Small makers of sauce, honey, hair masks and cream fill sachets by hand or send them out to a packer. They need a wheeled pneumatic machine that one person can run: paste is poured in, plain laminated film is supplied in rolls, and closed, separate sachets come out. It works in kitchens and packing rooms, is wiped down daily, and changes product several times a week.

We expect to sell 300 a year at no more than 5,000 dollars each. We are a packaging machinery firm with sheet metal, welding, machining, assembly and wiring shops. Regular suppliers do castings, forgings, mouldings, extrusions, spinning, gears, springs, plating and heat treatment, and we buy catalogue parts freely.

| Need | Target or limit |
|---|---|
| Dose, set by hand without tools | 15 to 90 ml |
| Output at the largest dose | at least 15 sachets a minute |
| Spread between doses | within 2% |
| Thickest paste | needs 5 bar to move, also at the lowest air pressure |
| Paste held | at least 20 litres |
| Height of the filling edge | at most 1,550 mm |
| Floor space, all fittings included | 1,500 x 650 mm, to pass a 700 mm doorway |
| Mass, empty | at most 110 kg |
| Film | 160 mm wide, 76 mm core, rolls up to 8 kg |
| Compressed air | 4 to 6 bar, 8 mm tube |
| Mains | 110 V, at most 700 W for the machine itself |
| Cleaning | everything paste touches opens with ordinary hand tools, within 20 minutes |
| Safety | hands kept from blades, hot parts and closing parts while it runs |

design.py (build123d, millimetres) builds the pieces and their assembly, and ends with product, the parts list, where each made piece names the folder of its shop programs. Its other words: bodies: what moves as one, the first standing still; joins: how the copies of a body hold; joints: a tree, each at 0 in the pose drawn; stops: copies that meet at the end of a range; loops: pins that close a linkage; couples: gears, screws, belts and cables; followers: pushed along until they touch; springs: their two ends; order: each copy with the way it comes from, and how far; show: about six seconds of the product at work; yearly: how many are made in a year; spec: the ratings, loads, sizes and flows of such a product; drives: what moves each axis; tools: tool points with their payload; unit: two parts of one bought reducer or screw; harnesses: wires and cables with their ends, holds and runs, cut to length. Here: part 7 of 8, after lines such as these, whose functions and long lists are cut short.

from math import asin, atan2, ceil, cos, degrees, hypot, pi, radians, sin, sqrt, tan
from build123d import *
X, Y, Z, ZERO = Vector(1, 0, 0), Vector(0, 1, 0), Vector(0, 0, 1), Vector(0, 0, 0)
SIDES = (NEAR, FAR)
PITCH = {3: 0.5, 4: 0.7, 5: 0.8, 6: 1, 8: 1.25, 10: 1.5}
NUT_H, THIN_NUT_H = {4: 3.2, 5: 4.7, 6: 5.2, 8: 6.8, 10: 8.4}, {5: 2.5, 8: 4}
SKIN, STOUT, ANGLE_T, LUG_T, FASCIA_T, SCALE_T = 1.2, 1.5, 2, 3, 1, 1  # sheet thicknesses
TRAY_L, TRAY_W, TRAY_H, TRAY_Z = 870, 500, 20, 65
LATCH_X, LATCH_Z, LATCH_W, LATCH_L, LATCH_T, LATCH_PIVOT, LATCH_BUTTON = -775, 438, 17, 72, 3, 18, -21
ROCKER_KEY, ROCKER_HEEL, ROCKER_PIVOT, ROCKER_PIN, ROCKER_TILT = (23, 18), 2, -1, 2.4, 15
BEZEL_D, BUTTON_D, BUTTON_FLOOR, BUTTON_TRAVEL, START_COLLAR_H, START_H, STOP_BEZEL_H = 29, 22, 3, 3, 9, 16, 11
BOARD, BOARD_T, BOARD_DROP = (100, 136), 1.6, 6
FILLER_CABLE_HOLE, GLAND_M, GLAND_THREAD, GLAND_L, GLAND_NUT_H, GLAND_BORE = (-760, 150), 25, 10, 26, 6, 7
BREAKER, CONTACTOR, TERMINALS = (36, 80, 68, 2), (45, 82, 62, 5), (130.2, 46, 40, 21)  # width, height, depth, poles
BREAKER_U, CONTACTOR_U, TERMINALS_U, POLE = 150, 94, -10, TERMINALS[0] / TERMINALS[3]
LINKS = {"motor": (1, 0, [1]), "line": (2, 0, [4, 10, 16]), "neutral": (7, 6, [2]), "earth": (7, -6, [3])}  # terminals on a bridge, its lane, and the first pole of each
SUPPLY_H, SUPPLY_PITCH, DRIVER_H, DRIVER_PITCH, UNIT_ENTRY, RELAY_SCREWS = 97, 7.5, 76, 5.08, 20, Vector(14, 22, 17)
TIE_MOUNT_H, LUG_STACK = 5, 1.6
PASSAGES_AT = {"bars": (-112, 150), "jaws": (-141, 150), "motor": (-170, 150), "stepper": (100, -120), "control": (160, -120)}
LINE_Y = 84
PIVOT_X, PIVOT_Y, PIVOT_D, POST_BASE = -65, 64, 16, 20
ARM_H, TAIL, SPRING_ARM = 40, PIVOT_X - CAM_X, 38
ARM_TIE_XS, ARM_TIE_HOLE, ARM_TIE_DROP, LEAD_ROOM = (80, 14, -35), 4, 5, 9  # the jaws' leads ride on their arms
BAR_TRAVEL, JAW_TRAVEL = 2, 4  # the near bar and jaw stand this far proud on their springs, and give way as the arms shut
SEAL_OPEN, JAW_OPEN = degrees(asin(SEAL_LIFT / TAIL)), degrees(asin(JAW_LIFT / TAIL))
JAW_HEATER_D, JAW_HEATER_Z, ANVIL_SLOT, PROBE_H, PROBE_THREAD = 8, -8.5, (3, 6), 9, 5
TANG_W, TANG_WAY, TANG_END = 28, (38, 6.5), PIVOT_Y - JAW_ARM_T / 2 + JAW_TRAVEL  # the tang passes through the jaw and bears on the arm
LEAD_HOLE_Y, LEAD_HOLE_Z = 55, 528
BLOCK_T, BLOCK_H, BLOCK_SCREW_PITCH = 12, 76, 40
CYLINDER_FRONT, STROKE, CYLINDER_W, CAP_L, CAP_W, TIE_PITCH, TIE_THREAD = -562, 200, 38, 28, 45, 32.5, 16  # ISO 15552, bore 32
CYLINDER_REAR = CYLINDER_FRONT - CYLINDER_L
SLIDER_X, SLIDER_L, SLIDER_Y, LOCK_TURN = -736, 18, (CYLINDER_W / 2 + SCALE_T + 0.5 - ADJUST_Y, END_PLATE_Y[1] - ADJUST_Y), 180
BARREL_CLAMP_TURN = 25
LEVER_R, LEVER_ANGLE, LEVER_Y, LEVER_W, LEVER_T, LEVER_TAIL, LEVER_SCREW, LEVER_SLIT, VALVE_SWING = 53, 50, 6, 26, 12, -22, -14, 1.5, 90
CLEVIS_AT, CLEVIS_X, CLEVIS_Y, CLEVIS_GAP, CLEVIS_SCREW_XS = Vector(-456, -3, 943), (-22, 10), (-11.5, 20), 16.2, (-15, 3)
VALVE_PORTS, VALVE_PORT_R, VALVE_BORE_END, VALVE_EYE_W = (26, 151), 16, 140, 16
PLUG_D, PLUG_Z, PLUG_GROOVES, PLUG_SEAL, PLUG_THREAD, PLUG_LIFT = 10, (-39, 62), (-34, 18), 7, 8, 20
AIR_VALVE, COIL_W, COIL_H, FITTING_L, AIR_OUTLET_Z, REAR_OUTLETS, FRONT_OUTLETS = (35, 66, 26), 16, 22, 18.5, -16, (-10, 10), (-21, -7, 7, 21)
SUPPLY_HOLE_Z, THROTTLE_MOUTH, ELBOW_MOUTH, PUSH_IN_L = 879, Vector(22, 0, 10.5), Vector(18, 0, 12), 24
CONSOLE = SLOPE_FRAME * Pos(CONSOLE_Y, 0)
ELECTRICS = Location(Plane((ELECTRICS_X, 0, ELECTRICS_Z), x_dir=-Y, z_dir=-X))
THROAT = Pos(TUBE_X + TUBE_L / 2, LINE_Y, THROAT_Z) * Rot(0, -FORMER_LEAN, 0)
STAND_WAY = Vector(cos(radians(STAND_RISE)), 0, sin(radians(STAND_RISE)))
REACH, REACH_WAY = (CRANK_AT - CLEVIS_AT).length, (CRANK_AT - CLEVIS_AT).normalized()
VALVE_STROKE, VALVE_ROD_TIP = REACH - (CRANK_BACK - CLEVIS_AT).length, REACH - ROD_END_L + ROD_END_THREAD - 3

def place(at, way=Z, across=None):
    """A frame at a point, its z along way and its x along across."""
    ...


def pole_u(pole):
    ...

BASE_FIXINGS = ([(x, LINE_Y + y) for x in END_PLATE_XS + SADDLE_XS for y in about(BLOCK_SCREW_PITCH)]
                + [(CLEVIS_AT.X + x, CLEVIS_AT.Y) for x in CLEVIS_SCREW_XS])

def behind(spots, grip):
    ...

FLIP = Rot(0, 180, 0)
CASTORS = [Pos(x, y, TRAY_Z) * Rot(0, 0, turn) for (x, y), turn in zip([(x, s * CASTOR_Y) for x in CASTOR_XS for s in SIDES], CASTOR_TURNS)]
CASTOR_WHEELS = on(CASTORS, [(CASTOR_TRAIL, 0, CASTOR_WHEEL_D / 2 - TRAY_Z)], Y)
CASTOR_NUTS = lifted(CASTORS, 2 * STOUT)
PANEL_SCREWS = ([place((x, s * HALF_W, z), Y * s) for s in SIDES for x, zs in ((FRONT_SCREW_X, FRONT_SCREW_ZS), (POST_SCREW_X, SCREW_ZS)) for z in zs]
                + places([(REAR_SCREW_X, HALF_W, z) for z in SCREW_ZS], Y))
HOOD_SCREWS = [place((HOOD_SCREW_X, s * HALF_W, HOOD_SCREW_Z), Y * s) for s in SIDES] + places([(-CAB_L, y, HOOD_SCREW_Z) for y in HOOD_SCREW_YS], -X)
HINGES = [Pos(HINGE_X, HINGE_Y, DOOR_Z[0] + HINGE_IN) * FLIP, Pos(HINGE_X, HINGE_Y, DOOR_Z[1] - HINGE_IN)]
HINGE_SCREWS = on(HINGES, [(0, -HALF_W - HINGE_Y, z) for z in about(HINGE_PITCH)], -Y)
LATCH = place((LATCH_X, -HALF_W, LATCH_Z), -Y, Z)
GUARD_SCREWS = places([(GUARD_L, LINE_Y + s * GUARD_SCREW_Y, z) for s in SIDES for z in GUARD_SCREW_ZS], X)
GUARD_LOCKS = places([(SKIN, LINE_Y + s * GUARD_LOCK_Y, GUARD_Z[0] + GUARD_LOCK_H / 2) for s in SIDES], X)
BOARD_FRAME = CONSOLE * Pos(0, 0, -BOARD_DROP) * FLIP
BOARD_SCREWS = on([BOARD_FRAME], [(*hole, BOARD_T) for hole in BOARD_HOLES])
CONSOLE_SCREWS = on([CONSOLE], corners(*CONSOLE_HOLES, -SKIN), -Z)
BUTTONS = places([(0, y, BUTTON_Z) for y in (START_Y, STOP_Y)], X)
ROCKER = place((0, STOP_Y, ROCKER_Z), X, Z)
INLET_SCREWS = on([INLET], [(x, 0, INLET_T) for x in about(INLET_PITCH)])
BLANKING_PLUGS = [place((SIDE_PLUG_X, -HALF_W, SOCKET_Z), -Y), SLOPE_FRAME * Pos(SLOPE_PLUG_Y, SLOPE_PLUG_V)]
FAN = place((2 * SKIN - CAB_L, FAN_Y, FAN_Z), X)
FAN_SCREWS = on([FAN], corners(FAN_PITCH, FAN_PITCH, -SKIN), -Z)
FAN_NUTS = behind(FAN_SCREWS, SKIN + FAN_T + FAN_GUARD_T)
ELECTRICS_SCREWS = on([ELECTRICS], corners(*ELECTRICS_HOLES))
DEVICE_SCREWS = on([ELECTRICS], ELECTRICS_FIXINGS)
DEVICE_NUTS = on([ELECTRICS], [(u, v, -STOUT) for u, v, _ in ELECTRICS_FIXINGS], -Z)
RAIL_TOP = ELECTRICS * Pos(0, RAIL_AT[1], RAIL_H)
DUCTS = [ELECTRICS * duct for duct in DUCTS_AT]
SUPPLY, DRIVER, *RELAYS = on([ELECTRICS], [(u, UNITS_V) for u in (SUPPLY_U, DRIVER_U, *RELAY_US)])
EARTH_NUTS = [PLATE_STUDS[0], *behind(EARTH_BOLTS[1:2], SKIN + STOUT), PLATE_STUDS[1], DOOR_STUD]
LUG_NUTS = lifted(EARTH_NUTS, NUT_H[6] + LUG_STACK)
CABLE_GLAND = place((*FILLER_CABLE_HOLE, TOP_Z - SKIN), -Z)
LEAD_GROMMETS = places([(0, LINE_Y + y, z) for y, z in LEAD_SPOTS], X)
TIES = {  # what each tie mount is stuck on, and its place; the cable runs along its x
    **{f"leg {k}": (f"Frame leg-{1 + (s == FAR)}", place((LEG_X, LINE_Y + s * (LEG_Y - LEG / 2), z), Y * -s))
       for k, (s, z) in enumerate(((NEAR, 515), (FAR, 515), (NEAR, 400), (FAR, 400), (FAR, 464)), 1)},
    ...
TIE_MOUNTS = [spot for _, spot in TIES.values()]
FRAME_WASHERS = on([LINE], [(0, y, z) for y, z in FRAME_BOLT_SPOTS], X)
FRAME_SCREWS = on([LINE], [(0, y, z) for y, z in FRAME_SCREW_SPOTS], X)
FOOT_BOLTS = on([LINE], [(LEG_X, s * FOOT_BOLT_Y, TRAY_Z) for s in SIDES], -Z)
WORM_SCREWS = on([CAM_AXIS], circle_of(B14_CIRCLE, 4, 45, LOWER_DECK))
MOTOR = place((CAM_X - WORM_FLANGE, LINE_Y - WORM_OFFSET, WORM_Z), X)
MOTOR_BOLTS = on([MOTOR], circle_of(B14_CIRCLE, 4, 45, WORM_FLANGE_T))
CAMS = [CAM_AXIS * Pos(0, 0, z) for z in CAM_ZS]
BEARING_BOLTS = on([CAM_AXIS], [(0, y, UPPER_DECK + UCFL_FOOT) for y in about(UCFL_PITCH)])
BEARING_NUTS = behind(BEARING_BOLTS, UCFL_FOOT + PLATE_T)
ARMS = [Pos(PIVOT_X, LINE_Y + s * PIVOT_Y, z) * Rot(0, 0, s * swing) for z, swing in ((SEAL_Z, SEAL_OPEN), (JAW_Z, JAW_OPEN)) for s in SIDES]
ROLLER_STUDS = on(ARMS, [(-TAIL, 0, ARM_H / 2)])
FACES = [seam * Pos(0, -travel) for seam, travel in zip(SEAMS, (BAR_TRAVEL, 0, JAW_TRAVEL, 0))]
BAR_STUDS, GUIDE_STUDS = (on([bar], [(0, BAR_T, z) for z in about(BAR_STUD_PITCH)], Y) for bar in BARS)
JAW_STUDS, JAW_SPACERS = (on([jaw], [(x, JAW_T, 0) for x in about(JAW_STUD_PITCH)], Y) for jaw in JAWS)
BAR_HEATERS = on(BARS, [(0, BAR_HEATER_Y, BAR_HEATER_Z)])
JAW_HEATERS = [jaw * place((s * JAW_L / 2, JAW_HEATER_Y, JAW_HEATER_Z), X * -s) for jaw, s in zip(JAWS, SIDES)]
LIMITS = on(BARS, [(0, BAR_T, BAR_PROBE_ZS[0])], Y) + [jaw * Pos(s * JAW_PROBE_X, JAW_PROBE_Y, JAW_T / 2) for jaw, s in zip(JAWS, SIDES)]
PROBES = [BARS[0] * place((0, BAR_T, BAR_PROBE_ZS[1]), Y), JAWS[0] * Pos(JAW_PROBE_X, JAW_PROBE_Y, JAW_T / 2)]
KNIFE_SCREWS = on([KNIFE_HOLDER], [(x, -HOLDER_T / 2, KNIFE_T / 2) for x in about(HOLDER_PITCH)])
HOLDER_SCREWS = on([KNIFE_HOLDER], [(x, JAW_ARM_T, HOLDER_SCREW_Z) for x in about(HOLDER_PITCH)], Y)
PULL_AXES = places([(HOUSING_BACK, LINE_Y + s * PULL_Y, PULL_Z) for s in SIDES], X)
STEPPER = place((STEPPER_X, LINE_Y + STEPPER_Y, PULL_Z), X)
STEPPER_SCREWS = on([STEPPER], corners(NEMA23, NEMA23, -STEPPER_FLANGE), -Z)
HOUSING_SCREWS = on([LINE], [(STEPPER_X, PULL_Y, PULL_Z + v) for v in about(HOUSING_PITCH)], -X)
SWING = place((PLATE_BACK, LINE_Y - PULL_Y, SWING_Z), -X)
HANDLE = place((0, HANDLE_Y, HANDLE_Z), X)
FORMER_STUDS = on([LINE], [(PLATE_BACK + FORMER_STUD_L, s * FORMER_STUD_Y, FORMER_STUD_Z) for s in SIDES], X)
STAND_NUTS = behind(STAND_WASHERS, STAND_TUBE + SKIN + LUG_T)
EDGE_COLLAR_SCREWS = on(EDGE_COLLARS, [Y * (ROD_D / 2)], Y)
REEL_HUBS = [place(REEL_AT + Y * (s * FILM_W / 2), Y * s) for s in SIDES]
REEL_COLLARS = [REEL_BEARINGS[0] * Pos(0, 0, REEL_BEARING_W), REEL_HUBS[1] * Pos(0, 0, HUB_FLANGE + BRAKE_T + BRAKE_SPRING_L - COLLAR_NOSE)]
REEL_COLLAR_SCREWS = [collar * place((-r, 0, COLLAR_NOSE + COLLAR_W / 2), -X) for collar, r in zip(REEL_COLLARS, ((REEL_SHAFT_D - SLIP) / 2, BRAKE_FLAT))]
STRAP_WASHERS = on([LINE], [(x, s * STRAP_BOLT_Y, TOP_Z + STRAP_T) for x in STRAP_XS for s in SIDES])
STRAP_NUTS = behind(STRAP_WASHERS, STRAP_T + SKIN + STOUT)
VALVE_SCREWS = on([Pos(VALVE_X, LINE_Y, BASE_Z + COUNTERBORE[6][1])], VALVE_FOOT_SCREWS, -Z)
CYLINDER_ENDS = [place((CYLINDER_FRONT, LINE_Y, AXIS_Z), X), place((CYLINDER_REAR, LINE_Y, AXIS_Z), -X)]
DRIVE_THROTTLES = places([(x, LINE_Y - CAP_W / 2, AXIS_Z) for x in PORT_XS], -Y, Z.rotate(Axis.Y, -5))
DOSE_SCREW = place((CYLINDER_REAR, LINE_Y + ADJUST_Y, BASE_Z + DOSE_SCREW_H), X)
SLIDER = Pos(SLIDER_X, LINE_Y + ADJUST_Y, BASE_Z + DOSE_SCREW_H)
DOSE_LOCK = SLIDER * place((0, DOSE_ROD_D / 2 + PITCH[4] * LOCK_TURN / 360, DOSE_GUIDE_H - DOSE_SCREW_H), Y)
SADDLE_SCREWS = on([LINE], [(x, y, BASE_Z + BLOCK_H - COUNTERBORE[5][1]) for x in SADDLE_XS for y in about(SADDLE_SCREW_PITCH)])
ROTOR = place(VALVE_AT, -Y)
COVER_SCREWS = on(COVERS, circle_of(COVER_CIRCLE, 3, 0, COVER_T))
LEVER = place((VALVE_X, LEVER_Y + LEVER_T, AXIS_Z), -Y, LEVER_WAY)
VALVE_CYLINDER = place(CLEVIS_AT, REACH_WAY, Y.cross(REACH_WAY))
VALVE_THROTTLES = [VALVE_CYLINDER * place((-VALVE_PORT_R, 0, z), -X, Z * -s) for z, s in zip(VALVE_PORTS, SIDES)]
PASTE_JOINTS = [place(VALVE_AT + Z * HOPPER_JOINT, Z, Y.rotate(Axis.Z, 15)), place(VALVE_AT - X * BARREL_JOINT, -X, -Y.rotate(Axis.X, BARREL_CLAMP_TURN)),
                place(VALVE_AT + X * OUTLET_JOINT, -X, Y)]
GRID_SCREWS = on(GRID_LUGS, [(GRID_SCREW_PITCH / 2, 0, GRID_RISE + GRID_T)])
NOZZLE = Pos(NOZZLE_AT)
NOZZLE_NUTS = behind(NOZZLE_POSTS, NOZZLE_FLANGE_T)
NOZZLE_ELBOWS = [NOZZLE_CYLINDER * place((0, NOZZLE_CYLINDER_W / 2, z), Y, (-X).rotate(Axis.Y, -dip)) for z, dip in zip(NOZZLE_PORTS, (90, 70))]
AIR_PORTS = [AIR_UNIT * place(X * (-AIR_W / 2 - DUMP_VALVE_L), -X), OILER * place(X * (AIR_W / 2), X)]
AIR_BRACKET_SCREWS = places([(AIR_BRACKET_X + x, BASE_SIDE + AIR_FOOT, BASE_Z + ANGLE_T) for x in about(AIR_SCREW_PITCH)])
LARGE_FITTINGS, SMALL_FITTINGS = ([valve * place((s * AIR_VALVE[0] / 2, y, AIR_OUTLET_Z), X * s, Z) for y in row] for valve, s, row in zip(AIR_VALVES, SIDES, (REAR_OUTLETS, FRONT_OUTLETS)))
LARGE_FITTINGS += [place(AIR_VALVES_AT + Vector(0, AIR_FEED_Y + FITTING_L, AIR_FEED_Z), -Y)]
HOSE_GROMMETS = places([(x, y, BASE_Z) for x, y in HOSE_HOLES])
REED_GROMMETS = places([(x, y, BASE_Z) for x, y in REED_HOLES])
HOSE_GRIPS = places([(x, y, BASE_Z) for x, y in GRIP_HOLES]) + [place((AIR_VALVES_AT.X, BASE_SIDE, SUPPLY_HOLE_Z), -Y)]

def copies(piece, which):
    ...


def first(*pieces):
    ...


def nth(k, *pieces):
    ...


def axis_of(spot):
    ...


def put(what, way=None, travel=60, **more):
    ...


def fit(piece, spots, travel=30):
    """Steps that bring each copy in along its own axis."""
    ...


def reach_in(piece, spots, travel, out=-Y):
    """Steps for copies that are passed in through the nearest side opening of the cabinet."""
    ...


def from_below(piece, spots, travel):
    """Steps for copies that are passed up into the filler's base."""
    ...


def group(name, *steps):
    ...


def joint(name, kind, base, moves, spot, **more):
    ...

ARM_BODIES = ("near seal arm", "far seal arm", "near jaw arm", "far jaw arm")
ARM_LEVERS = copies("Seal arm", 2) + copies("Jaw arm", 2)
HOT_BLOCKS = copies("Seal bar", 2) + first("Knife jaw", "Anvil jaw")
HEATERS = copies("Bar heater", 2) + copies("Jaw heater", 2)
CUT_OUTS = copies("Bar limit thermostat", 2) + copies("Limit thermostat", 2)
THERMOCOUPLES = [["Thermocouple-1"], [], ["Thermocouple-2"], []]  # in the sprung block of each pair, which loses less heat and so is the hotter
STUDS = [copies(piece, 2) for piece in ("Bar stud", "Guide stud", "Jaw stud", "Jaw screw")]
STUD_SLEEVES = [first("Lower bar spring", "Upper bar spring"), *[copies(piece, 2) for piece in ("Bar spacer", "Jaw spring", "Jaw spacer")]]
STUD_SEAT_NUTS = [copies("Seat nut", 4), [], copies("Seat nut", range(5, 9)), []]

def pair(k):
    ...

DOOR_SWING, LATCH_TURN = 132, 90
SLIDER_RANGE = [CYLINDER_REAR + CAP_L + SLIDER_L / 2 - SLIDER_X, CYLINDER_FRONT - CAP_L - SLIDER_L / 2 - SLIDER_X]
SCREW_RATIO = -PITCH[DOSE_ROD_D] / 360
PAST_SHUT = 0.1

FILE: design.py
JOINTS = [
    joint("door", "hinge", "frame", "door", HINGES[1], range=[0, DOOR_SWING], after={"latch": LATCH_TURN}),
    # the latch's button lets its handle spring out before it can be turned
    joint("latch", "hinge", "door", "latch", LATCH * Pos(LATCH_PIVOT, 0), range=[0, LATCH_TURN], holds_by=first("Latch body", "Latch handle")),
    *[joint(f"castor {k}", "hinge", "frame", f"castor {k}", spot) for k, spot in enumerate(CASTORS, 1)],
    *[joint(f"castor wheel {k}", "hinge", f"castor {k}", f"castor wheel {k}", spot) for k, spot in enumerate(CASTOR_WHEELS, 1)],
    *[joint(name, "slide", "frame", name, spot, range=[-BUTTON_TRAVEL, 0]) for name, spot in zip(("start button", "stop button"), BUTTONS)],
    joint("mains rocker", "hinge", "frame", "mains rocker", ROCKER * place(Z * ROCKER_PIVOT, Y), range=[0, 2 * ROCKER_TILT], holds_by=first("Mains switch", "Mains rocker")),
    joint("fan", "hinge", "frame", "fan", FAN),
    joint("camshaft", "hinge", "frame", "camshaft", CAMS[0]),
    joint("motor", "hinge", "frame", "motor", MOTOR),
    *[joint(name, "hinge", "frame", name, place(arm.position, Z * -s), range=[0, swing + PAST_SHUT])
      for name, arm, s, swing in zip(ARM_BODIES, ARMS, SIDES * 2, (SEAL_OPEN, SEAL_OPEN, JAW_OPEN, JAW_OPEN))],
    *[joint(f"roller {k}", "hinge", name, f"roller {k}", spot) for k, (name, spot) in enumerate(zip(ARM_BODIES, ROLLER_STUDS), 1)],
    joint("sprung bar", "slide", "near seal arm", "sprung bar", BAR_STUDS[0], range=[0, BAR_TRAVEL + 0.5]),
    # the jaw also rocks 1.5 degrees in the slots of its arm, and so lies flat on the anvil before the knife cuts
    joint("sprung jaw", "slide", "near jaw arm", "sprung jaw", JAW_STUDS[0], range=[0, JAW_TRAVEL + 0.5]),
    joint("film feed", "hinge", "frame", "stepper", STEPPER),
    joint("far wheel", "hinge", "frame", "far wheel", PULL_AXES[1]),
    joint("swing", "hinge", "frame", "swing", SWING, range=[0, 3]),
    joint("near wheel", "hinge", "swing", "near wheel", PULL_AXES[0]),
    joint("release", "hinge", "frame", "release", HANDLE),
    joint("reel", "hinge", "frame", "reel", REEL_HUBS[1]),
    joint("dose", "slide", "frame", "piston", CYLINDER_ENDS[0], range=[0, STROKE]),
    joint("handwheel", "hinge", "frame", "dose screw", DOSE_SCREW, range=sorted(end / SCREW_RATIO for end in SLIDER_RANGE)),
    joint("dose slider", "slide", "frame", "dose slider", place(SLIDER.position, X), range=SLIDER_RANGE),
    joint("dose lock", "screw", "dose slider", "dose lock", DOSE_LOCK * FLIP, range=[0, LOCK_TURN], pitch=PITCH[4]),
    joint("rotor", "hinge", "frame", "rotor", ROTOR, range=[0, VALVE_SWING]),
    joint("valve cylinder", "hinge", "frame", "valve cylinder", place(CLEVIS_AT, -Y), range=[-1, 6]),
    joint("valve", "slide", "valve cylinder", "valve rod", VALVE_CYLINDER * Pos(0, 0, VALVE_BORE_END) * FLIP, range=[0, VALVE_STROKE]),
    joint("nozzle", "slide", "frame", "plug", NOZZLE, range=[0, PLUG_LIFT]),
]

WELDS = [
    *[("Tray-1", copy) for copy in ["Hood-1", "Rear panel-1", *copies("Floor rib", 3), *copies("Middle post", 2)]],
    *[("Hood-1", copy) for copy in [*copies("Top rib", 3), *copies("Corner angle", 2), *copies("Panel ledge", 2), *copies("Post channel", 2)]],
    *zip(copies("Middle post", 2), copies("Post channel", 2)),
    *[("Post channel-1", copy) for copy in copies("Hinge lug", 2)],
    ("Rear panel-1", "Switch tab-1"), ("Rear side panel-1", "Panel tongue-1"), ("Door stud-1", "Door-1"),
    *[("Mechanism plate-1", copy) for copy in first("Lower deck", "Upper deck")],
    *[(leg, copy) for leg in copies("Frame leg", 2) for copy in first("Lower deck", "Upper deck", "Frame foot")],
    ("Former bracket-1", "Former keel-1"), ("Former keel-1", "Former tube-1"), ("Former tube-1", "Former trough-1"), ("Former bracket-1", "Former collar-1"),
    ("Former collar-1", "Former band-1"),
    ("Near stand post-1", "Near stand arm-1"), ("Near stand arm-1", "Stand cap-1"), ("Far stand post-1", "Far stand arm-1"), ("Far stand arm-1", "Stand cap-2"),
    ("Far stand arm-1", "Reel socket-1"), ("Fill lance-1", "Lance tip-1"),
    *[("Filler base-1", copy) for copy in ["Base rib-1", "Valve doubler-1", *copies("Base strap", 2)]], ("Base rib-1", "Valve doubler-1"),
    ("Barrel-1", "Barrel ferrule-1"), ("Nozzle body-1", "Nozzle inlet-1"), ("Nozzle seat-1", "Fill pipe-1"), ("Hopper ferrule-1", "Hopper-1"),
    *[("Hopper-1", copy) for copy in copies("Grid lug", 2)],
]

# The halves of a clamp are hinged together, and its wing nut sits on a swing bolt
CLAMPS = [nth(k, piece, f"{piece} bow") for piece, k in (("Large clamp", 1), ("Large clamp", 2), ("Small clamp", 1))]

JOINS = [
    *[[a, b, "weld"] for a, b in WELDS],  # TIG; ribs, ledges, angles, channels and the tongue are spot welded, the door's stud is stud welded
    *[[copy, "Hood-1", "snap"] for copy in ["Mains switch-1", "Outlet socket-1", *copies("Blanking plug", 2), *copies("Lead grommet", 2)]],
    *[[copy, "Electrics plate-1", "snap"] for copy in copies("Cable grommet", len(PASSAGES_AT))],
    *[[copy, "Electrics plate-1", "press"] for copy in copies("Device nut", len(DEVICE_NUTS))],
    *[[copy, "Filler base-1", "snap"] for copy in copies("Hose grommet", 2) + copies("Hose grip", 3) + copies("Reed grommet", 2)],
    *[[copy, "Filler base-1", "press"] for copy in copies("Valve nut", 2)],
    ["Spindle bush-1", "Gland cover-1", "press"], ["Console gasket-1", "Hood-1", "glue"],
    *[[copy, "DIN rail-1", "snap"] for copy in first("Breaker", "Contactor", "Terminal row")],
    ["Door switch-1", "Switch tab-1", "snap"],
    ["Inlet boot-1", "Mains inlet-1", "press"], ["Outlet boot-1", "Outlet socket-1", "press"],  # stretched on
    ["Latch body-1", "Door-1", "snap"],  # the latch's own back clip holds it
    ["Fascia-1", "Console housing-1", "glue"], ["Keypad-1", "Fascia-1", "glue"], ["Display-1", "Console housing-1", "glue"], ["Dose scale-1", "Drive cylinder-1", "glue"],
    *[[f"Tie mount-{k}", host, "glue"] for k, (host, _) in enumerate(TIES.values(), 1)],
    *[[*nth(k, "Duct lid", "Wiring duct"), "snap"] for k in (1, 2, 3)],
    *[[bush, lever, "press"] for k, lever in enumerate(ARM_LEVERS, 1) for bush in nth(k, "Pivot bush", "Upper bush")],
    *[[f"{piece}-{k}", "Swing block-1" if k < 3 else "Pull housing-1", how] for piece, how in (("Circlip", "snap"), ("Pull bearing outer", "press")) for k in range(1, 5)],
    *[[f"Wheel tyre-{k}", f"Wheel hub-{k}", "overmould"] for k in (1, 2)],
    *[[f"Reel bearing outer-{k}", f"Reel hub-{k}", "press"] for k in (1, 2)],
    *[[f"Reel hub-{k}", "Film core-1", "press"] for k in (1, 2)],  # by hand
    *[[clamp, copy, "clamp"] for (clamp, _), mate in zip(CLAMPS, first("Hopper ferrule", "Barrel ferrule", "Nozzle inlet")) for copy in (mate, "Valve body-1")],
]


def arm_steps(k):
    """An arm is built on its post and slid in from behind, tip first."""
    name, back = ARM_BODIES[k - 1], -Plane(ARMS[k - 1]).x_dir
    return [group(name, put(ARM_LEVERS[k - 1]), put(f"Pivot bush-{k}", -Z), put(f"Upper bush-{k}", Z), put(f"Pivot post-{k}", -Z),
                  put(f"End washer-{k}", Z), put(f"End screw-{k}", Z), put(nth(k, "Roller stud", "Cam roller"), Z)),
            put(f"@{name}", path=[back * 62, Y * (200 * SIDES[k - 1])] if k < 3 else [back * 100, Z * 9, X * -335]), put(f"Post bolt-{k}", -Z, 25)]


def sealer_steps(k):
    """A bar or jaw with its heater and studs; it goes in between the open arms."""
    name, out, seat_nuts = f"sealer {k}", Plane(FACES[k - 1]).y_dir, STUD_SEAT_NUTS[k - 1]
    bench = [put(HOT_BLOCKS[k - 1]), put(HEATERS[k - 1], -axis_of((BAR_HEATERS + JAW_HEATERS)[k - 1]), 180), put(f"Heater screw-{k}", out), put([CUT_OUTS[k - 1], *THERMOCOUPLES[k - 1]], axis_of(LIMITS[k - 1]))]
    if k == 4:
        return [group(name, *bench), put(f"@{name}", -Z, 100), put(STUD_SLEEVES[k - 1], Z), put(copies("Jaw washer", 2), out, 25), put(STUDS[k - 1], out)]
    bench += [put(STUDS[k - 1], out), *[put(nut, out) for nut in seat_nuts], put(STUD_SLEEVES[k - 1], out, 70)]
    nuts = [put(copies(piece, pair(k)), out, 25) for piece in ("Stud washer", "Stud nut")]
    if k == 3:
        return [group(name, *bench), put(f"@{name}", path=[out * -24, Z * -100]), *nuts, put("Knife holder-1", -Z), *fit("Holder screw", HOLDER_SCREWS),
                put("Knife-1", path=[out * -(TANG_END + 2), Z * -100]), *fit("Knife screw", KNIFE_SCREWS)]
    return [group(name, *bench, put(f"Bar carrier-{k}", out), *nuts), put(f"@{name}", Plane(ARMS[k - 1]).x_dir, 200),
            put(copies("Carrier washer", pair(k)), out, 25), put(copies("Carrier screw", pair(k)), out, 25)]


def clamp_steps(k):
    """The bow is laid round the ferrules, and the half with the wing nut is shut on it."""
    (clamp, bow), spot = CLAMPS[k], Plane(PASTE_JOINTS[k])
    under_barrel = put(bow, -Y, 100, turn={"at": spot.origin, "axis": X, "angle": -90 - BARREL_CLAMP_TURN})
    return [under_barrel if k == 1 else put(bow, -spot.y_dir, 50), put(clamp, spot.y_dir, 40)]


def tie_steps(*hosts, steps=fit):
    return [step for step, (host, _) in zip(steps("Tie mount", TIE_MOUNTS, 30), TIES.values()) if host in hosts]


def pull_steps(k, housing):
    bearings = [put(nth(n, *pieces), X * s) for pieces in (["Circlip"], ["Pull bearing outer", "Pull bearing inner"]) for n, s in zip(pair(k), SIDES)]
    return [put(housing), *bearings, put(f"Pull shaft-{k}", X, 100), put(f"Pull gear-{k}", -X), put(f"Hub set screw-{k}", Z)]


# Set screws, shoulder screws, the fan's nuts and every screw of the cam drive, arms and film drive go in with thread locker; the dose lock, reed, collar, heater
# and knife screws stay dry. The lance's thread is sealed with PTFE tape. For a new roll of film, the far bolt frees the reel's shaft, and the near collar and hub come off.
ORDER = [
    # cabinet
    put("Tray-1"), put(copies("Floor rib", 3), Z),
    put("Rear panel-1", Z), put("Switch tab-1", X),
    *[step for k, s in enumerate(SIDES, 1) for step in (group(f"post {k}", put(f"Middle post-{k}"), put(f"Post channel-{k}", Y * -s)), put(f"@post {k}", Z))],
    put(copies("Hinge lug", 2), -X),
    group("hood", put("Hood-1"), put(copies("Top rib", 3), -Z, 100), put(copies("Corner angle", 2), -X, 100), put(copies("Panel ledge", 2), -X, 100)), put("@hood", Z, 900),
    *[put(nth(k, "Castor stem", "Castor fork", "Castor wheel"), -Z) for k in range(1, 7)], *reach_in("Castor nut", CASTOR_NUTS, 60),
    *fit("Hood screw", HOOD_SCREWS), put("Corner screw-1", X), *tie_steps("Hood-1", "Rear panel-1", steps=reach_in),
    # mechanism, built on the bench
    group("mechanism",
          put("Mechanism plate-1"), put(first("Lower deck", "Upper deck"), -X), put(copies("Frame leg", 2), -X), put("Frame foot-1", -Z),
          *tie_steps(*copies("Frame leg", 2), *first("Upper deck", "Mechanism plate")),
          put(first("Worm box", "Worm wheel", "Worm"), path=[Z * -20, X * -200]), *fit("Worm box screw", WORM_SCREWS, 60),
          *arm_steps(3), *arm_steps(4), put(copies("Spring sleeve", (3, 4)), Z), put("Jaw return spring-1", Z), put(copies("Spring screw", (3, 4)), Z),
          group("camshaft", put("Camshaft-1"), put(["Worm key-1", "Cam key-1"], X), put("Jaw cam-1", Z, 320), put("Cam set screw-1", X)),
          put("@camshaft", path=[Z * 85, X * -150]), put("End washer-5", -Z), put("End screw-5", -Z),
          put(first("Flange bearing", "Bearing insert", "Grease nipple"), Z, 120), *fit("Bearing bolt", BEARING_BOLTS, 40), *fit("Bearing nut", BEARING_NUTS),
          put("Bearing set screw-1", -X), put("Cam key-2", X, 20), *arm_steps(1), *arm_steps(2),
          put("Seal cam-1", Z), put("Cam set screw-2", path=[X * 45, Z * 100]),
          put(copies("Spring sleeve", 2), Z), put("Seal return spring-1", Z), put(copies("Spring screw", 2), Z),
          put("Sensor bracket-1", -X), *[put(f"Sensor screw-{k}", path=[Z * 12, Y * (25 * s), X * -150]) for k, s in enumerate(SIDES, 1)],
          put("Sensor nut-2", Z), put("Proximity switch-1", -X), put("Sensor nut-1", -X),
          group("pull drive", *pull_steps(2, "Pull housing-1")), put("@pull drive", path=[X * -55, Y * 200]),
          group("stepper", put("Stepper plate-1"), put(first("Stepper case", "Stepper shaft"), -X), *fit("Stepper screw", STEPPER_SCREWS, 70),
                put("Pinion-1", X), put("Hub set screw-3", Z)),
          put(copies("Stepper spacer", 2), Y, 150), put("@stepper", Y, 150), *fit("Housing screw", HOUSING_SCREWS, 200),
          group("swing", *pull_steps(1, "Swing block-1"), put("Release rod-1", -Y)), put("Swing washer-1", -X, 20), put("@swing", path=[X * -55, Y * -200]),
          put("Swing pin-1", -X, 200), put("Swing screw-1", -X, 200),
          put("Nip spring sleeve-1", -X), put("Nip spring-1", path=[Z * 1.4, Y * -200]), put("Nip spring screw-1", -X, 30)),
    put("@mechanism", path=[X * -140, Z * 25, X * -410, Y * -520]),
    *fit("Frame washer", FRAME_WASHERS), *fit("Frame bolt", FRAME_WASHERS), *fit("Frame screw", FRAME_SCREWS), *fit("Foot bolt", FOOT_BOLTS),
    put(first("Motor case", "Motor shaft"), path=[X * -260, Y * -420]),
    *[put(f"Motor bolt-{k}", path=[X * 14.2, Y * ((spot.position - MOTOR.position).Y / 3), Z * -110, X * 70, Y * -450]) for k, spot in enumerate(MOTOR_BOLTS, 1)],
    put("Motor handwheel-1", path=[X * -100, Y * -420]), put("Motor set screw-1", path=[Y * 60, X * -100, Y * -480]),
    # the front
    *fit("Lead grommet", LEAD_GROMMETS),
    *[step for k in range(1, 5) for step in sealer_steps(k)],
    *[step for k in (1, 2) for step in (group(f"wheel {k}", put(f"Wheel hub-{k}"), put(f"Wheel tyre-{k}", X)), put(f"@wheel {k}", X, 120), put(f"Hub set screw-{k + 3}", Z, 15))],
    put("Handle bush-1", X), put("Handle washer-1", -X, 25), put("Handle nut-1", -X, 25),
    group("eccentric", put("Handle spindle-1"), put("Eccentric-1", -X), put("Eccentric screw-1", -Z)), put("@eccentric", -X, 80),
    put("Release handle-1", X), put("Handle set screw-1", -Z),
    *fit("Former stud", FORMER_STUDS), put("Tilt stud-1", X),
    *[put([*copies("Former back nut", pair(k)), f"Tilt nut-{k}"], X) for k in (1, 2)],
    group("former", put("Former bracket-1"), put("Former keel-1", X), put("Former tube-1", -Z, 100), put("Former trough-1", axis_of(THROAT), 200), put("Former collar-1", Plane(THROAT).x_dir, 120),
          put("Former band-1", -Z, 280)),
    put("@former", X, 200), put(copies("Former nut", 2), X, 40), put("Tilt nut-3", path=[X * 12.5, Y * -100]),
    # controls and electrics
    group("console", put("Console housing-1"), put("Display-1", axis_of(CONSOLE)), put("Fascia-1", axis_of(CONSOLE)), put("Keypad-1", axis_of(CONSOLE)),
          put("Control board-1", -axis_of(CONSOLE)), *fit("Board screw", BOARD_SCREWS)),
    put("Console gasket-1", axis_of(CONSOLE)), put("@console", axis_of(CONSOLE)), *reach_in("Console screw", CONSOLE_SCREWS, 40),

    put(first("Start collar", "Start bezel", "Start button"), X), put(first("Stop bezel", "Stop button"), X), *reach_in("Contact block", behind(BUTTONS, SKIN), 20),
    put(first("Mains switch", "Mains rocker"), X), put(first("Mains inlet", "Outlet socket"), -Y), *fit("Inlet screw", INLET_SCREWS), *fit("Blanking plug", BLANKING_PLUGS),
    group("electrics", put("Electrics plate-1"), put(copies("Device nut", len(DEVICE_NUTS)), X),
          put([*first("DIN rail", "Power supply", "Stepper driver"), *copies("Wiring duct", 3), *copies("Solid-state relay", 3)], -X),
          *fit("Device screw", DEVICE_SCREWS, 60), put(first("Breaker", "Contactor"), -X), put(copies("Cable grommet", len(PASSAGES_AT)), -X),
          put(first("Terminal row", "Motor terminal", "Neutral terminal", "Earth terminal") + copies("Line terminal", 3), -X),
          *tie_steps("Electrics plate-1"), put(copies("Earth stud", (1, 3)), X), put(copies("Earth nut", (1, 3)), -X)),
    put("@electrics", path=[X * -100, Y * -520]), *fit("Electrics screw", ELECTRICS_SCREWS),
    put(first("Fan frame", "Fan impeller"), X), put("Fan guard-1", X), *fit("Fan screw", FAN_SCREWS, 40), *fit("Fan nut", FAN_NUTS), put("Door switch-1", -Y),
    *reach_in("Cable gland", [CABLE_GLAND], 30), put(["Earth stud-2", "Gland nut-1"], Z), reach_in("Earth nut", EARTH_NUTS, 30)[1],
    # the boots come threaded on their wires
    *[put(boot, path=[Y * 11, Z * -6, Y * 15, X * 140, Z * -90, Y * -TRAY_W]) for boot in first("Inlet boot", "Outlet boot")],
    # filler, built on the bench
    group("filler",
          put("Filler base-1"), put(copies("Valve nut", 2), -Z, 80), put("Base rib-1", -Z, 80), put("Valve doubler-1", -Z, 80), put(copies("Base strap", 2), -Z),
          *fit("Hose grommet", HOSE_GROMMETS), *fit("Hose grip", HOSE_GRIPS), *fit("Reed grommet", REED_GROMMETS), *tie_steps("Filler base-1", steps=from_below),
          put(["Solenoid valves-1", *copies("Valve coil", 4), *copies("Large fitting", 3), *copies("Small fitting", 4), *copies("Silencer", 4)], -Z, 80),
          put(copies("Air screw", (3, 4)), Z),
          group("dosing drive", put(first("Drive cylinder", "Drive front cap", "Drive rear cap", "Drive rod", "Front reed switch")), put("Dose scale-1", Y),
                *[put(nth(k, "Drive throttle", "Drive throttle stem"), -Y) for k in (1, 2)],
                put("Cylinder front plate-1", X), put(copies("Cylinder screw", 4), X),
                group("adjuster", put("Dose slider-1"), put("Rear reed switch-1", -Y), put("Reed screw-1", Z), put(first("Dose screw", "Dose guide"), -X, 220), put("Dose lock screw-1", Y)),
                put("@adjuster", path=[X * -BLOCK_T, Y * 60]), put("Cylinder rear plate-1", -X), put(copies("Cylinder screw", range(5, 9)), -X), put("Guide screw-1", Y),
                put("Handwheel-1", -X), put("Handwheel screw-1", Z),
                put("Rod nut-1", X), put("Piston rod-1", X), put("Piston-1", X), put(copies("Piston seal", 2), X)),
          put([*copies("Saddle", 2), "Clevis-1"], Z), put("@dosing drive", Z),
          *[put(f"Block screw-{k}", path=[Z * -45, X * (80 if x < CYLINDER_REAR else -20), Z * -80]) for k, (x, _) in enumerate(BASE_FIXINGS, 1)],
          group("barrel", put("Barrel-1"), put("Barrel ferrule-1", X)), put("@barrel", X, 360), put(copies("Saddle cap", 2), Z), *fit("Saddle screw", SADDLE_SCREWS, 50),
          put("Barrel gasket-1", X),
          group("valve", put("Valve body-1"), put("Valve foot-1", -Z), *fit("Valve screw", VALVE_SCREWS),
                group("rotor", put("Rotor-1"), put(copies("Rotor seal", 2), Y, 80)), put("@rotor", -Y, 90),
                group("gland", put("Gland cover-1"), put("Spindle bush-1", -Y)), put("@gland", -Y), put("Blind cover-1", Y), *fit("Cover screw", COVER_SCREWS), put("Valve lever-1", -Y),
                put("Lever screw-1", Plane(LEVER).y_dir), put("Lever set screw-1", -Plane(LEVER).y_dir)),
          put("@valve", X, 120), *[put(f"{piece}-{k}", path=[Z * 18, X * 80]) for piece in ("Valve washer", "Valve bolt") for k in (1, 2)], *clamp_steps(1),
          group("valve cylinder", put(first("Valve cylinder", "Valve cylinder rod")), put("Rod nut-2", REACH_WAY), put("Rod end-1", REACH_WAY),
                *[put(nth(k, "Valve throttle", "Valve throttle stem"), axis_of(VALVE_THROTTLES[0])) for k in (1, 2)]),
          put("@valve cylinder", Z, 150), put("Clevis pin-1", -Y), put("Crank washer-1", Z), put("Crank pin-1", -Y),
          put("Air bracket-1", -Y), *fit("Air bracket screw", AIR_BRACKET_SCREWS),
          put([*first("Air unit", "Regulator nut", "Filter element", "Drain cock", "Sight dome", "Drip nozzle", "Oil knob", "Oil tube", "Dump valve"),
               *first("Gauge", "Gauge dial", "Gauge hand", "Gauge glass"), *copies("Air bowl", 2), *copies("Air port", 2)], -Y),
          put(copies("Air screw", 2), Y, 30)),
    put("@filler", Z), *fit("Strap washer", STRAP_WASHERS), *fit("Strap bolt", STRAP_WASHERS), *reach_in("Strap nut", STRAP_NUTS, 30),
    group("nozzle", put("Nozzle body-1"), put("Nozzle inlet-1", -X),
          group("plug", put(first("Nozzle cylinder", "Nozzle cylinder rod")), put("Nozzle plug-1", -Z), put(copies("Plug seal", 2), -Z, 90),
                put(copies("Nozzle post", 4), -Z), *fit("Nozzle elbow", NOZZLE_ELBOWS)),
          put("@plug", Z, 120), *fit("Nozzle nut", NOZZLE_NUTS, 12),
          group("fill pipe", put("Fill pipe-1"), put("Union nut-1", Z), put("Nozzle seat-1", Z), put("Seat seal-1", Z)), put("@fill pipe", -Z)),
    group("lance", put("Fill lance-1"), put("Lance tip-1", -Z)),
    put("@nozzle", path=[Z * 85, axis_of(THROAT) * 220]), put("@lance", -Z, 300), put("Nozzle gasket-1", Y), *clamp_steps(2),
    put("Hopper gasket-1", Z),
    group("hopper", put("Hopper ferrule-1"), put("Hopper-1", Z), put(copies("Grid lug", 2), Z, 360), put("Hopper grid-1", Z, 300), *fit("Grid screw", GRID_SCREWS, 300)),
    put("@hopper", Z, 120), *clamp_steps(0),
    # film stand
    group("near stand", put("Near stand post-1"), put("Near stand arm-1", Z), put("Stand cap-1", STAND_WAY), put(copies("Stand sleeve", 4), Y)),
    put("@near stand", -Y),
    put(copies("Stand washer", 2), -Y), put(copies("Stand bolt", 2), -Y), *reach_in("Stand nut", STAND_NUTS, 18)[:2],
    put(copies("Guide rod", 2), X, 300), put(copies("Rod bolt", 2), -Y), put(copies("Edge collar", 2), Y, 320), *fit("Edge collar screw", EDGE_COLLAR_SCREWS),
    group("reel", put(first("Film core", "Film roll")), *fit("Reel hub", REEL_HUBS),
          *[put(nth(k, "Reel bearing outer", "Reel bearing inner"), Y * s) for k, s in enumerate(SIDES, 1)], put("Reel shaft-1", -Y, 300),
          put("Brake washer-1", Y, 120), put("Brake spring-1", Y, 120), *fit("Reel collar", REEL_COLLARS, 300), *fit("Reel collar screw", REEL_COLLAR_SCREWS)),
    put("@reel", Y, 560),
    group("far stand", put("Far stand post-1"), put("Far stand arm-1", Z), put("Stand cap-2", STAND_WAY), put("Reel socket-1", -Y), put(copies("Stand sleeve", range(5, 9)), -Y)),
    put("@far stand", Y),
    put(copies("Stand washer", (3, 4)), Y), put(copies("Stand bolt", (3, 4)), Y), *reach_in("Stand nut", STAND_NUTS, 18, Y)[2:], put(copies("Rod bolt", (3, 4, 5)), Y),
    # guard, panels and door
    *reach_in("Lug nut", LUG_NUTS[:2], 45), *reach_in("Duct lid", DUCTS, 60),
    put("Jaw guard-1", path=[Z * 10.5, X * 200]), *fit("Guard screw", GUARD_SCREWS), *fit("Guard lock screw", GUARD_LOCKS),
    group("door", put("Door-1"), put("Door stud-1", Y), put("Earth nut-4", Y)), put("@door", -Y),
    *[put(f"Door hinge-{k}", path=[Z * (-15 * s), Y * 10, X * -120, Y * 540]) for k, s in enumerate(SIDES, 1)], *fit("Hinge screw", HINGE_SCREWS),
    put("Lug nut-3", path=[X * -150, Y * 500]), put("Lug nut-4", path=[Y * 25, X * -80, Y * 520]),
    put(first("Latch body", "Latch button", "Latch handle"), -Y), put("Latch cam-1", path=[Y * 25, X * 80, Y * 520]),
    put("Front side panel-1", -Y), put("Front side panel-2", Y),
    group("rear side", put("Rear side panel-1"), put("Panel tongue-1", -Y)), put("@rear side", path=[X * -10, Y * 60]), *fit("Panel screw", PANEL_SCREWS),
]

# Supplies and loads
#   110 V, 4.5 A: inlet with its fuse, two-pole rocker switch, breaker, terminal row; the side socket and the 24 V supply hang on the terminals.
#   Behind the contactor: relay 1 for the jaw heaters (1.8 A), relay 2 for the bar heaters (0.9 A), relay 3 for the motor (1.6 A), each through the terminal row.
#   24 V, 3 A: control board, fan and, behind the contactor's second pole, the stepper driver.
#   Safety chain, 24 V: door switch, the limit thermostats of all four hot blocks and the stop button give READY. The start button bridges READY to SAFE, and the contactor's
#   third pole then holds it. SAFE feeds the contactor's coil, the relays' inputs and the four solenoids; once broken, it stays off until Start is pressed.
#   Inputs of the board: two thermocouples, two reed switches, proximity switch, keypad, start button and the end of the safety chain.
#   Earth: inlet, stud under the hood, terminal row; from there to the motor, each heater, the socket, the supply and the plate, and on to the door.
#   Air, 5 bar: service unit, 8 hose to the valves; the rear valve works the drive cylinder, the front one the valve and nozzle cylinders.
#   Without current both valves vent both their ports. The drive cylinder's throttles meter the air in and let it out freely, so that the piston
#   stands within 0.1 s, held by its seals, with no air shut in behind it; lever and plug are limp.
#   A dose: SUCK draws the piston back until the rear reed switch sees it. TURN swings the rotor and lifts the plug. With the sealers open, the draw
#   starts and DOSE runs the piston to the front reed switch: the film sinks at 270 mm/s and the paste rises in it at 100 to 130, so it never reaches
#   the lance. BACK shuts the plug and returns the rotor; then the camshaft makes its half turn, while the piston sucks.

SOCKETS = {  # of the control board: reference, and the nets from pin 1 on
    "power": ("J1", ["+24V", "GND"]),
    "panel": ("J2", ["DOOR", "SAFE", "COIL", "SAFE", "JAWS_ON", "BARS_ON", "MOTOR_ON", "+5V", "STEP", "+5V", "DIR", "READY"]),
    "filler": ("J3", ["SAFE", "DOSE", "SAFE", "SUCK", "SAFE", "TURN", "SAFE", "BACK", "+24V_FUSED", "FRONT", "+24V_FUSED", "REAR"]),
    "buttons": ("J4", ["READY", "START", "JAWS_OK", "READY"]),
    "limits": ("J5", ["DOOR", "BARS_OK", None, "BARS_OK", "JAWS_OK"]),
    "cam": ("J6", ["+24V_FUSED", "CAM", "GND"]),
    "bar input": ("J7", ["BAR_K+", "BAR_K-"]),
    "jaw input": ("J8", ["JAW_K+", "JAW_K-"]),
    "display": ("J9", ["GND", "+3V3", "LCD_CS", "LCD_RESET", "LCD_A0", "SCK", "MOSI", "BACKLIGHT"]),
    "keypad": ("J10", ["ROW1", "ROW2", "COLUMN1", "COLUMN2", "COLUMN3", "COLUMN4"]),
}
LIVE, NEUTRAL, EARTH, SWITCHED = (f"AWG18 {colour} 600 V" for colour in ("black", "white", "green-yellow", "red"))
WIRED = "Earth nut-2"  # the cabinet is wired once this is on


def end(copy, by, spot, point, way=X, **more):
    """An end at a point of a copy; way and row are in the copy's own frame."""
    ways = {word: axis_of(spot * place(ZERO, local)) for word, local in (("out", way), ("row", more.pop("row", None))) if local}
    return {"on": copy, "by": by, "at": (spot * Pos(point)).position, **ways, **more}


def sockets(*names, **more):
    return {name: {"board": "Control board-1", "ref": SOCKETS[name][0], **more} for name in names}


def run(*steps, **more):
    return {"via": [list(step) if isinstance(step, (tuple, Vector)) else step for step in steps], **more}


def from_board(socket, size, amps, *targets):
    """The wires on a socket's pins, as (far end, colour), or None where a pin is empty."""
    return [[net, f"{socket}.{pin}", target[0], f"{size} {target[1]}", amps] for pin, (net, target) in enumerate(zip(SOCKETS[socket][1], targets), 1) if target]


def cable(kind, d, start, finish, nets, colours, amps):
    return {"kind": kind, "d": d, "from": start, "to": finish, "cores": [[net, str(pin), str(pin), colour, amps * (net != "PE")] for pin, (net, colour) in enumerate(zip(nets, colours), 1)]}


def ties(d, *names, side=0):
    """Holds on these mounts. Cables that share a mount lie on either side of its middle."""
    mounts = {name: (f"Tie mount-{k}", spot * Pos(0, side * d / 2, TIE_MOUNT_H + d / 2)) for k, (name, (_, spot)) in enumerate(TIES.items(), 1) if name in names}
    return {name: {"tie": copy, "at": spot.position, "along": Plane(spot).x_dir} for name, (copy, spot) in mounts.items()}


def arm_ties(k, d, aside, start=0):
    """Holds on top of a jaw arm, aside from its middle. These ties are of ETFE."""
    arm, s = ARMS[k - 1], SIDES[k - 3]
    return {f"arm {n}": {"tie": ARM_LEVERS[k - 1], "at": (arm * Pos(x - PIVOT_X, s * aside, (ARM_H + d) / 2)).position, "along": Plane(arm).x_dir}
            for n, x in enumerate(ARM_TIE_XS, 1) if n > start}


def on_plate(u, v, w):
    return (ELECTRICS * Pos(u, v, w)).position


def through_plate(name, aside=ZERO):
    return [on_plate(*PASSAGES_AT[name], w) + aside for w in (-25, 12)]


def rail_end(copy, device, u, s):
    """Ferrules in the upper (1) or lower (-1) entries of a device on the rail, about u."""
    width, height, depth, poles = device
    return end(copy, "ferrule", RAIL_TOP, (u, s * height / 2, 0.3 * depth), Y * s, row=X, pitch=width / poles)


def terminals(pole, s=1):
    """The row has line, neutral and earth for the motor, each heater, the socket and the feed, from its far end on."""
    metal = {start + 3 * k: f"{net.capitalize()} terminal-{n}" for net, (count, _, poles) in LINKS.items() for n, start in enumerate(poles, 1) for k in range(count)}
    return rail_end(metal[int(pole)], TERMINALS, TERMINALS_U + pole_u(pole), s)


def earth_ring(k, way=-Y):
    return end(f"Earth nut-{k}", "ring M6", EARTH_NUTS[k - 1], Z * NUT_H[6], way, row=Z)


def pins(spot, points):
    return {str(pin): (spot * Pos(point)).position for pin, point in enumerate(points, 1)}


def forks(copy, spot, screws, s):
    """Fork lugs under a row of screws, that leave upward (1) or downward (-1)."""
    return end(copy, "fork M4", spot, sum(screws, ZERO) / len(screws), Y * s, row=Z, pins=pins(spot, screws))


def contactor_end(pole, s):
    """From the far side on: the loads' pole, the coil's two ends, the stepper's pole and the one that holds the coil in."""
    width, _, _, poles = CONTACTOR
    return rail_end("Contactor-1", CONTACTOR, CONTACTOR_U + (pole - 0.5) * width / poles - width / 2, s)


def supply_end(k):
    return end("Power supply-1", "ferrule", SUPPLY, (k * SUPPLY_PITCH, SUPPLY_H / 2, UNIT_ENTRY), Y, row=X, pitch=SUPPLY_PITCH)


def relay_ends(s):
    return {f"relay {k}": forks(f"Solid-state relay-{k}", spot, [Vector(side * RELAY_SCREWS.X, s * RELAY_SCREWS.Y, RELAY_SCREWS.Z) for side in SIDES], s) for k, spot in enumerate(RELAYS, 1)}


def breakouts(v, w, **us):
    return {name: {"at": on_plate(u, v, w), "along": Y} for name, u in us.items()}


def in_duct(k, *steps):
    return run(*steps, **{"in": f"Wiring duct-{k}"})


def drop(start, u, v, w, s, finish, **more):
    """From a breakout in a duct through the slot at u, upward (1) or downward (-1)."""
    return run(start, on_plate(u, v + s * 4, w), on_plate(u, v + s * 22, w), finish, dressed=True, **more)


def valve_fitting(size, k):
    return end(f"{size} fitting-{k}", "fitting", (LARGE_FITTINGS if size == "Large" else SMALL_FITTINGS)[k - 1], Z * FITTING_L, Z)


def hose(name, colour, d, start, way, finish, **holds):
    """Hoses are pushed into the valves while the filler is on the bench."""
    return {"name": name, "after": "Air screw-2", "ends": {"a": start, "b": finish}, "holds": holds, "runs": [run("a", *way, "b")],
            "cables": [{"kind": f"{colour} PU hose {d}x{d // 2 + 1}", "d": d, "from": "a", "to": "b"}]}


def grip(k, along):
    return {"by": f"Hose grip-{k}", "at": HOSE_GRIPS[k - 1].position, "along": along}


def beside_line(s, steps):
    return [(step[0], LINE_Y + s * step[1], step[2]) if isinstance(step, tuple) else step for step in steps]


def heater_lead(k, net, start, way, lengths, **holds):
    s, row, leg, low, high = SIDES[(k - 1) % 2], terminals(3 * k + 2), f"leg {k}", f"{net.lower()} low", f"{net.lower()} high"
    insulation = "flex PTFE" if net == "JAWS" else "silicone"
    inside = [*through_plate(net.lower(), Y * (2.5 * s)), row["at"] + Vector(-8 * k, 25, 40)]
    return {"name": f"Heater {k}", "after": WIRED, "ends": {"heater": start, "row": row}, "holds": {**holds, **ties(4.8, leg), **ties(5, low, high, side=-s)},
            "runs": [run("heater", *beside_line(s, way), leg, lengths[0], low, lengths[1], high, lengths[2], *inside, "row", cover="red silicone sleeve")],
            "wires": [[name, f"heater.{pin}", f"row.{pin}", f"AWG20 {colour} {insulation}", amps * (1 + (k > 2))]
                      for pin, (name, colour, amps) in enumerate(((net, "red", 0.45), ("N", "white", 0.45), ("PE", "green-yellow", 0)), 1)]}


def flat_tail(socket, copy, v, z):
    """A flat cable goes down through its slot in the board, and is folded into its socket."""
    nets = SOCKETS[socket][1]
    return {"name": f"{socket.capitalize()} tail", "after": "Board screw-6", "ends": {"unit": end(copy, "lead", CONSOLE, (0, v, z), -Z, row=X), **sockets(socket)},
            "runs": [run("unit", (BOARD_FRAME * Pos(0, v, BOARD_T + 1.3)).position, socket, dressed=True)],
            "cables": [{"kind": f"FFC {len(nets)}-way 1.0 pitch", "from": "unit", "to": socket, "amps": 0.05}]}


def inline(name, s, mate):
    """One half of a plug pair: the board's (1) or the other (-1)."""
    plug, at, way = INLINE_PAIRS[name]
    return {"by": plug, "at": at, "out": way * s, "mates": mate, "keyed": "numbered sleeves"}


def pigtail(name, harness, start, way, holds, **cores):
    """A sensor's own lead. It is threaded into the housing, and gets its plug there."""
    return {"name": f"{name.capitalize()} lead", "after": harness["after"], "holds": holds, "runs": [run("sensor", *way, "plug")], **cores,
            "ends": {"sensor": start, "plug": {**inline(name, -1, f"{harness['name']}.{name}"), "fitted_in_place": True}}}


def mates(*names):
    return {name: inline(name, 1, f"{name.capitalize()} lead.plug") for name in names}


def two_cores(kind, d, nets, colours, amps):
    return [cable(kind, d, "sensor", "plug", nets, colours, amps)]


def limit_lead(k, way, **holds):
    return pigtail(LIMIT_PLUGS[k - 1], SENSORS, end(CUT_OUTS[k - 1], "lead", LIMITS[k - 1], Z * PROBE_H, Z), way, holds,
                   cables=two_cores("2x0.34 flex cable, white PTFE", 2.6, LIMIT_CHAIN[k - 1:], ("white", "white"), 0.4))


def probe_lead(block, k, way, **holds):
    return pigtail(f"{block} probe", SENSORS, end(f"Thermocouple-{k}", "lead", PROBES[k - 1], Z * PROBE_H, Z), way, holds,
                   cables=two_cores(TYPE_K, 2, SOCKETS[f"{block} input"][1], ("yellow", "red"), 0))


def reed_lead(name, spot, pin, way):
    return pigtail(f"{name} reed", FILLER, end(f"{name.capitalize()} reed switch-1", "lead", spot, ZERO, Z), way, {},
                   cables=two_cores("2x0.14 grey flex cable", 2.8, SOCKETS["filler"][1][pin - 1:], ("brown", "blue"), 0.01))


TYPE_K = "2x0.14 flex type K thermocouple cable, PTFE"
INLINE_PAIRS = {  # the plug, its place, and the way on to the board; a thermocouple fits no socket but its own
    "near bar limit": ("JST SM 3", (-16, -50, 580), Z), "far bar limit": ("JST SM 3", (-34, -62, 580), Z), "bar probe": ("JST SM 2", (-34, -44, 580), Z),
    "near jaw limit": ("JST SM 3", (-12, -72, 580), Z), "far jaw limit": ("JST SM 3", (-12, -92, 580), Z), "jaw probe": ("JST SM 4", (-32, -84, 580), Z),
    "front reed": ("JST SM 2", (-600, 140, 858), Y), "rear reed": ("JST SM 2", (-810, 195, 860), X),
    "filler": ("Micro-Fit 2x6", (*FILLER_CABLE_HOLE, 775), -Z),
}
LIMIT_PLUGS = [name for name in INLINE_PAIRS if name.endswith("limit")]
LIMIT_CHAIN = ("DOOR", "NEAR_BAR_OK", "BARS_OK", "NEAR_JAW_OK", "JAWS_OK")  # the nets before and after each thermostat
COILS = ("dose", "suck", "turn", "back")
FILLER_COLOURS = ("white", "brown", "green", "yellow", "grey", "pink", "blue", "red", "black", "violet", "grey-pink", "red-blue")  # DIN 47100
BAR_LOOP = [385, (32, 42, 522), (40, 46, 495), (46, 58, 476), (40, 68, 495), (28, 62, 522), (10, LEAD_HOLE_Y, LEAD_HOLE_Z - 1.5), (-30, LEAD_HOLE_Y, LEAD_HOLE_Z - 2)]
JAW_LOOP = [98, (126, 82, 319), (112, 102, 340), "arm 1", 66, "arm 2", 49, "arm 3", 200, (-70, 68, 362), (-125, 74, 392)]
BAR_LIMIT_LOOP = [(34, 50, 560), (44, 56, 545), (34, 56, 531), (10, LEAD_HOLE_Y, LEAD_HOLE_Z + 2.5), (-20, LEAD_HOLE_Y, LEAD_HOLE_Z + 2.5)]
JAW_LIMIT_LOOP = [98, (78, 62, 361), (52, 78, 354), "arm 2", 49, "arm 3"]

HOSES = [
    hose("Air supply", "blue", 8, end("Air port-2", "fitting", AIR_PORTS[1], Z * PUSH_IN_L, Z),
         [415, (-645, -63, 951), (-611, -75, 925), (-591, -150, 878), (-612, -192, 862), (-655, -185, 852), (-668, -110, 865), "wall", 160],
         valve_fitting("Large", 3), wall=grip(3, [-0.1, 1, 0.3])),
    hose("Suction air", "red", 8, end("Drive throttle-1", "fitting", DRIVE_THROTTLES[0], THROTTLE_MOUTH),
         [195, (-581, 45, 1008), (-588, 22, 1024), (-598, -4, 1006), (-599, -6, 972), (-585, 6, 938), "top", 410, (-560, 45, 865), (-750, 65, 865), (-795, 100, 880)],
         valve_fitting("Large", 1), top=grip(1, [0.5, 0.2, -1])),
    hose("Delivery air", "blue", 8, end("Drive throttle-2", "fitting", DRIVE_THROTTLES[1], THROTTLE_MOUTH),
         [180, (-841, 45, 1001), (-848, 22, 1015), (-857, -4, 1001), (-859, -6, 965), (-844, 6, 934), "top", 255, (-832, 50, 865), (-820, 145, 882)],
         valve_fitting("Large", 2), top=grip(2, [0.3, 0.2, -1])),
    hose("Valve out air", "red", 6, end("Valve throttle-1", "fitting", VALVE_THROTTLES[0], THROTTLE_MOUTH),
         [435, (-388, 2, 991), (-358, 16, 1001), (-328, 30, 986), (-326, 34, 950), (-346, 30, 906), (-372, 62, 866), (-440, 125, 878), "valve hoses", 99],
         valve_fitting("Small", 2), **ties(6.2, "valve hoses", side=-1)),
    hose("Valve in air", "blue", 6, end("Valve throttle-2", "fitting", VALVE_THROTTLES[1], THROTTLE_MOUTH),
         [420, (-362, 10, 991), (-400, 26, 983), (-405, 38, 955), (-370, 34, 934), (-352, 30, 906), (-382, 52, 866), (-448, 117, 878), "valve hoses", 99],
         valve_fitting("Small", 1), **ties(6.2, "valve hoses", side=1)),
    hose("Nozzle open air", "red", 6, end("Nozzle elbow-1", "fitting", NOZZLE_ELBOWS[0], ELBOW_MOUTH, after="Small clamp-1"),
         [715, (-46, 122, 974), (-63, 145, 929), (-124, 185, 912), (-196, 200, 913), (-257, 150, 920), (-268, 84, 934), (-264, 50, 930), (-259, 36, 906),
          (-272, 72, 864), (-325, 145, 880), "nozzle hoses front", 121, "nozzle hoses", 99],
         valve_fitting("Small", 3), **ties(6.2, "nozzle hoses front", "nozzle hoses", side=1)),
    hose("Nozzle shut air", "blue", 6, end("Nozzle elbow-2", "fitting", NOZZLE_ELBOWS[1], ELBOW_MOUTH, after="Small clamp-1"),
         [690, (-66, 119, 1030), (-85, 133, 988), (-108, 150, 958), (-160, 178, 920), (-200, 186, 914), (-248, 140, 916), (-258, 84, 934), (-256, 50, 930), (-253, 36, 906),
          (-262, 76, 864), (-318, 153, 880), "nozzle hoses front", 121, "nozzle hoses", 99],
         valve_fitting("Small", 4), **ties(6.2, "nozzle hoses front", "nozzle hoses", side=-1)),
]
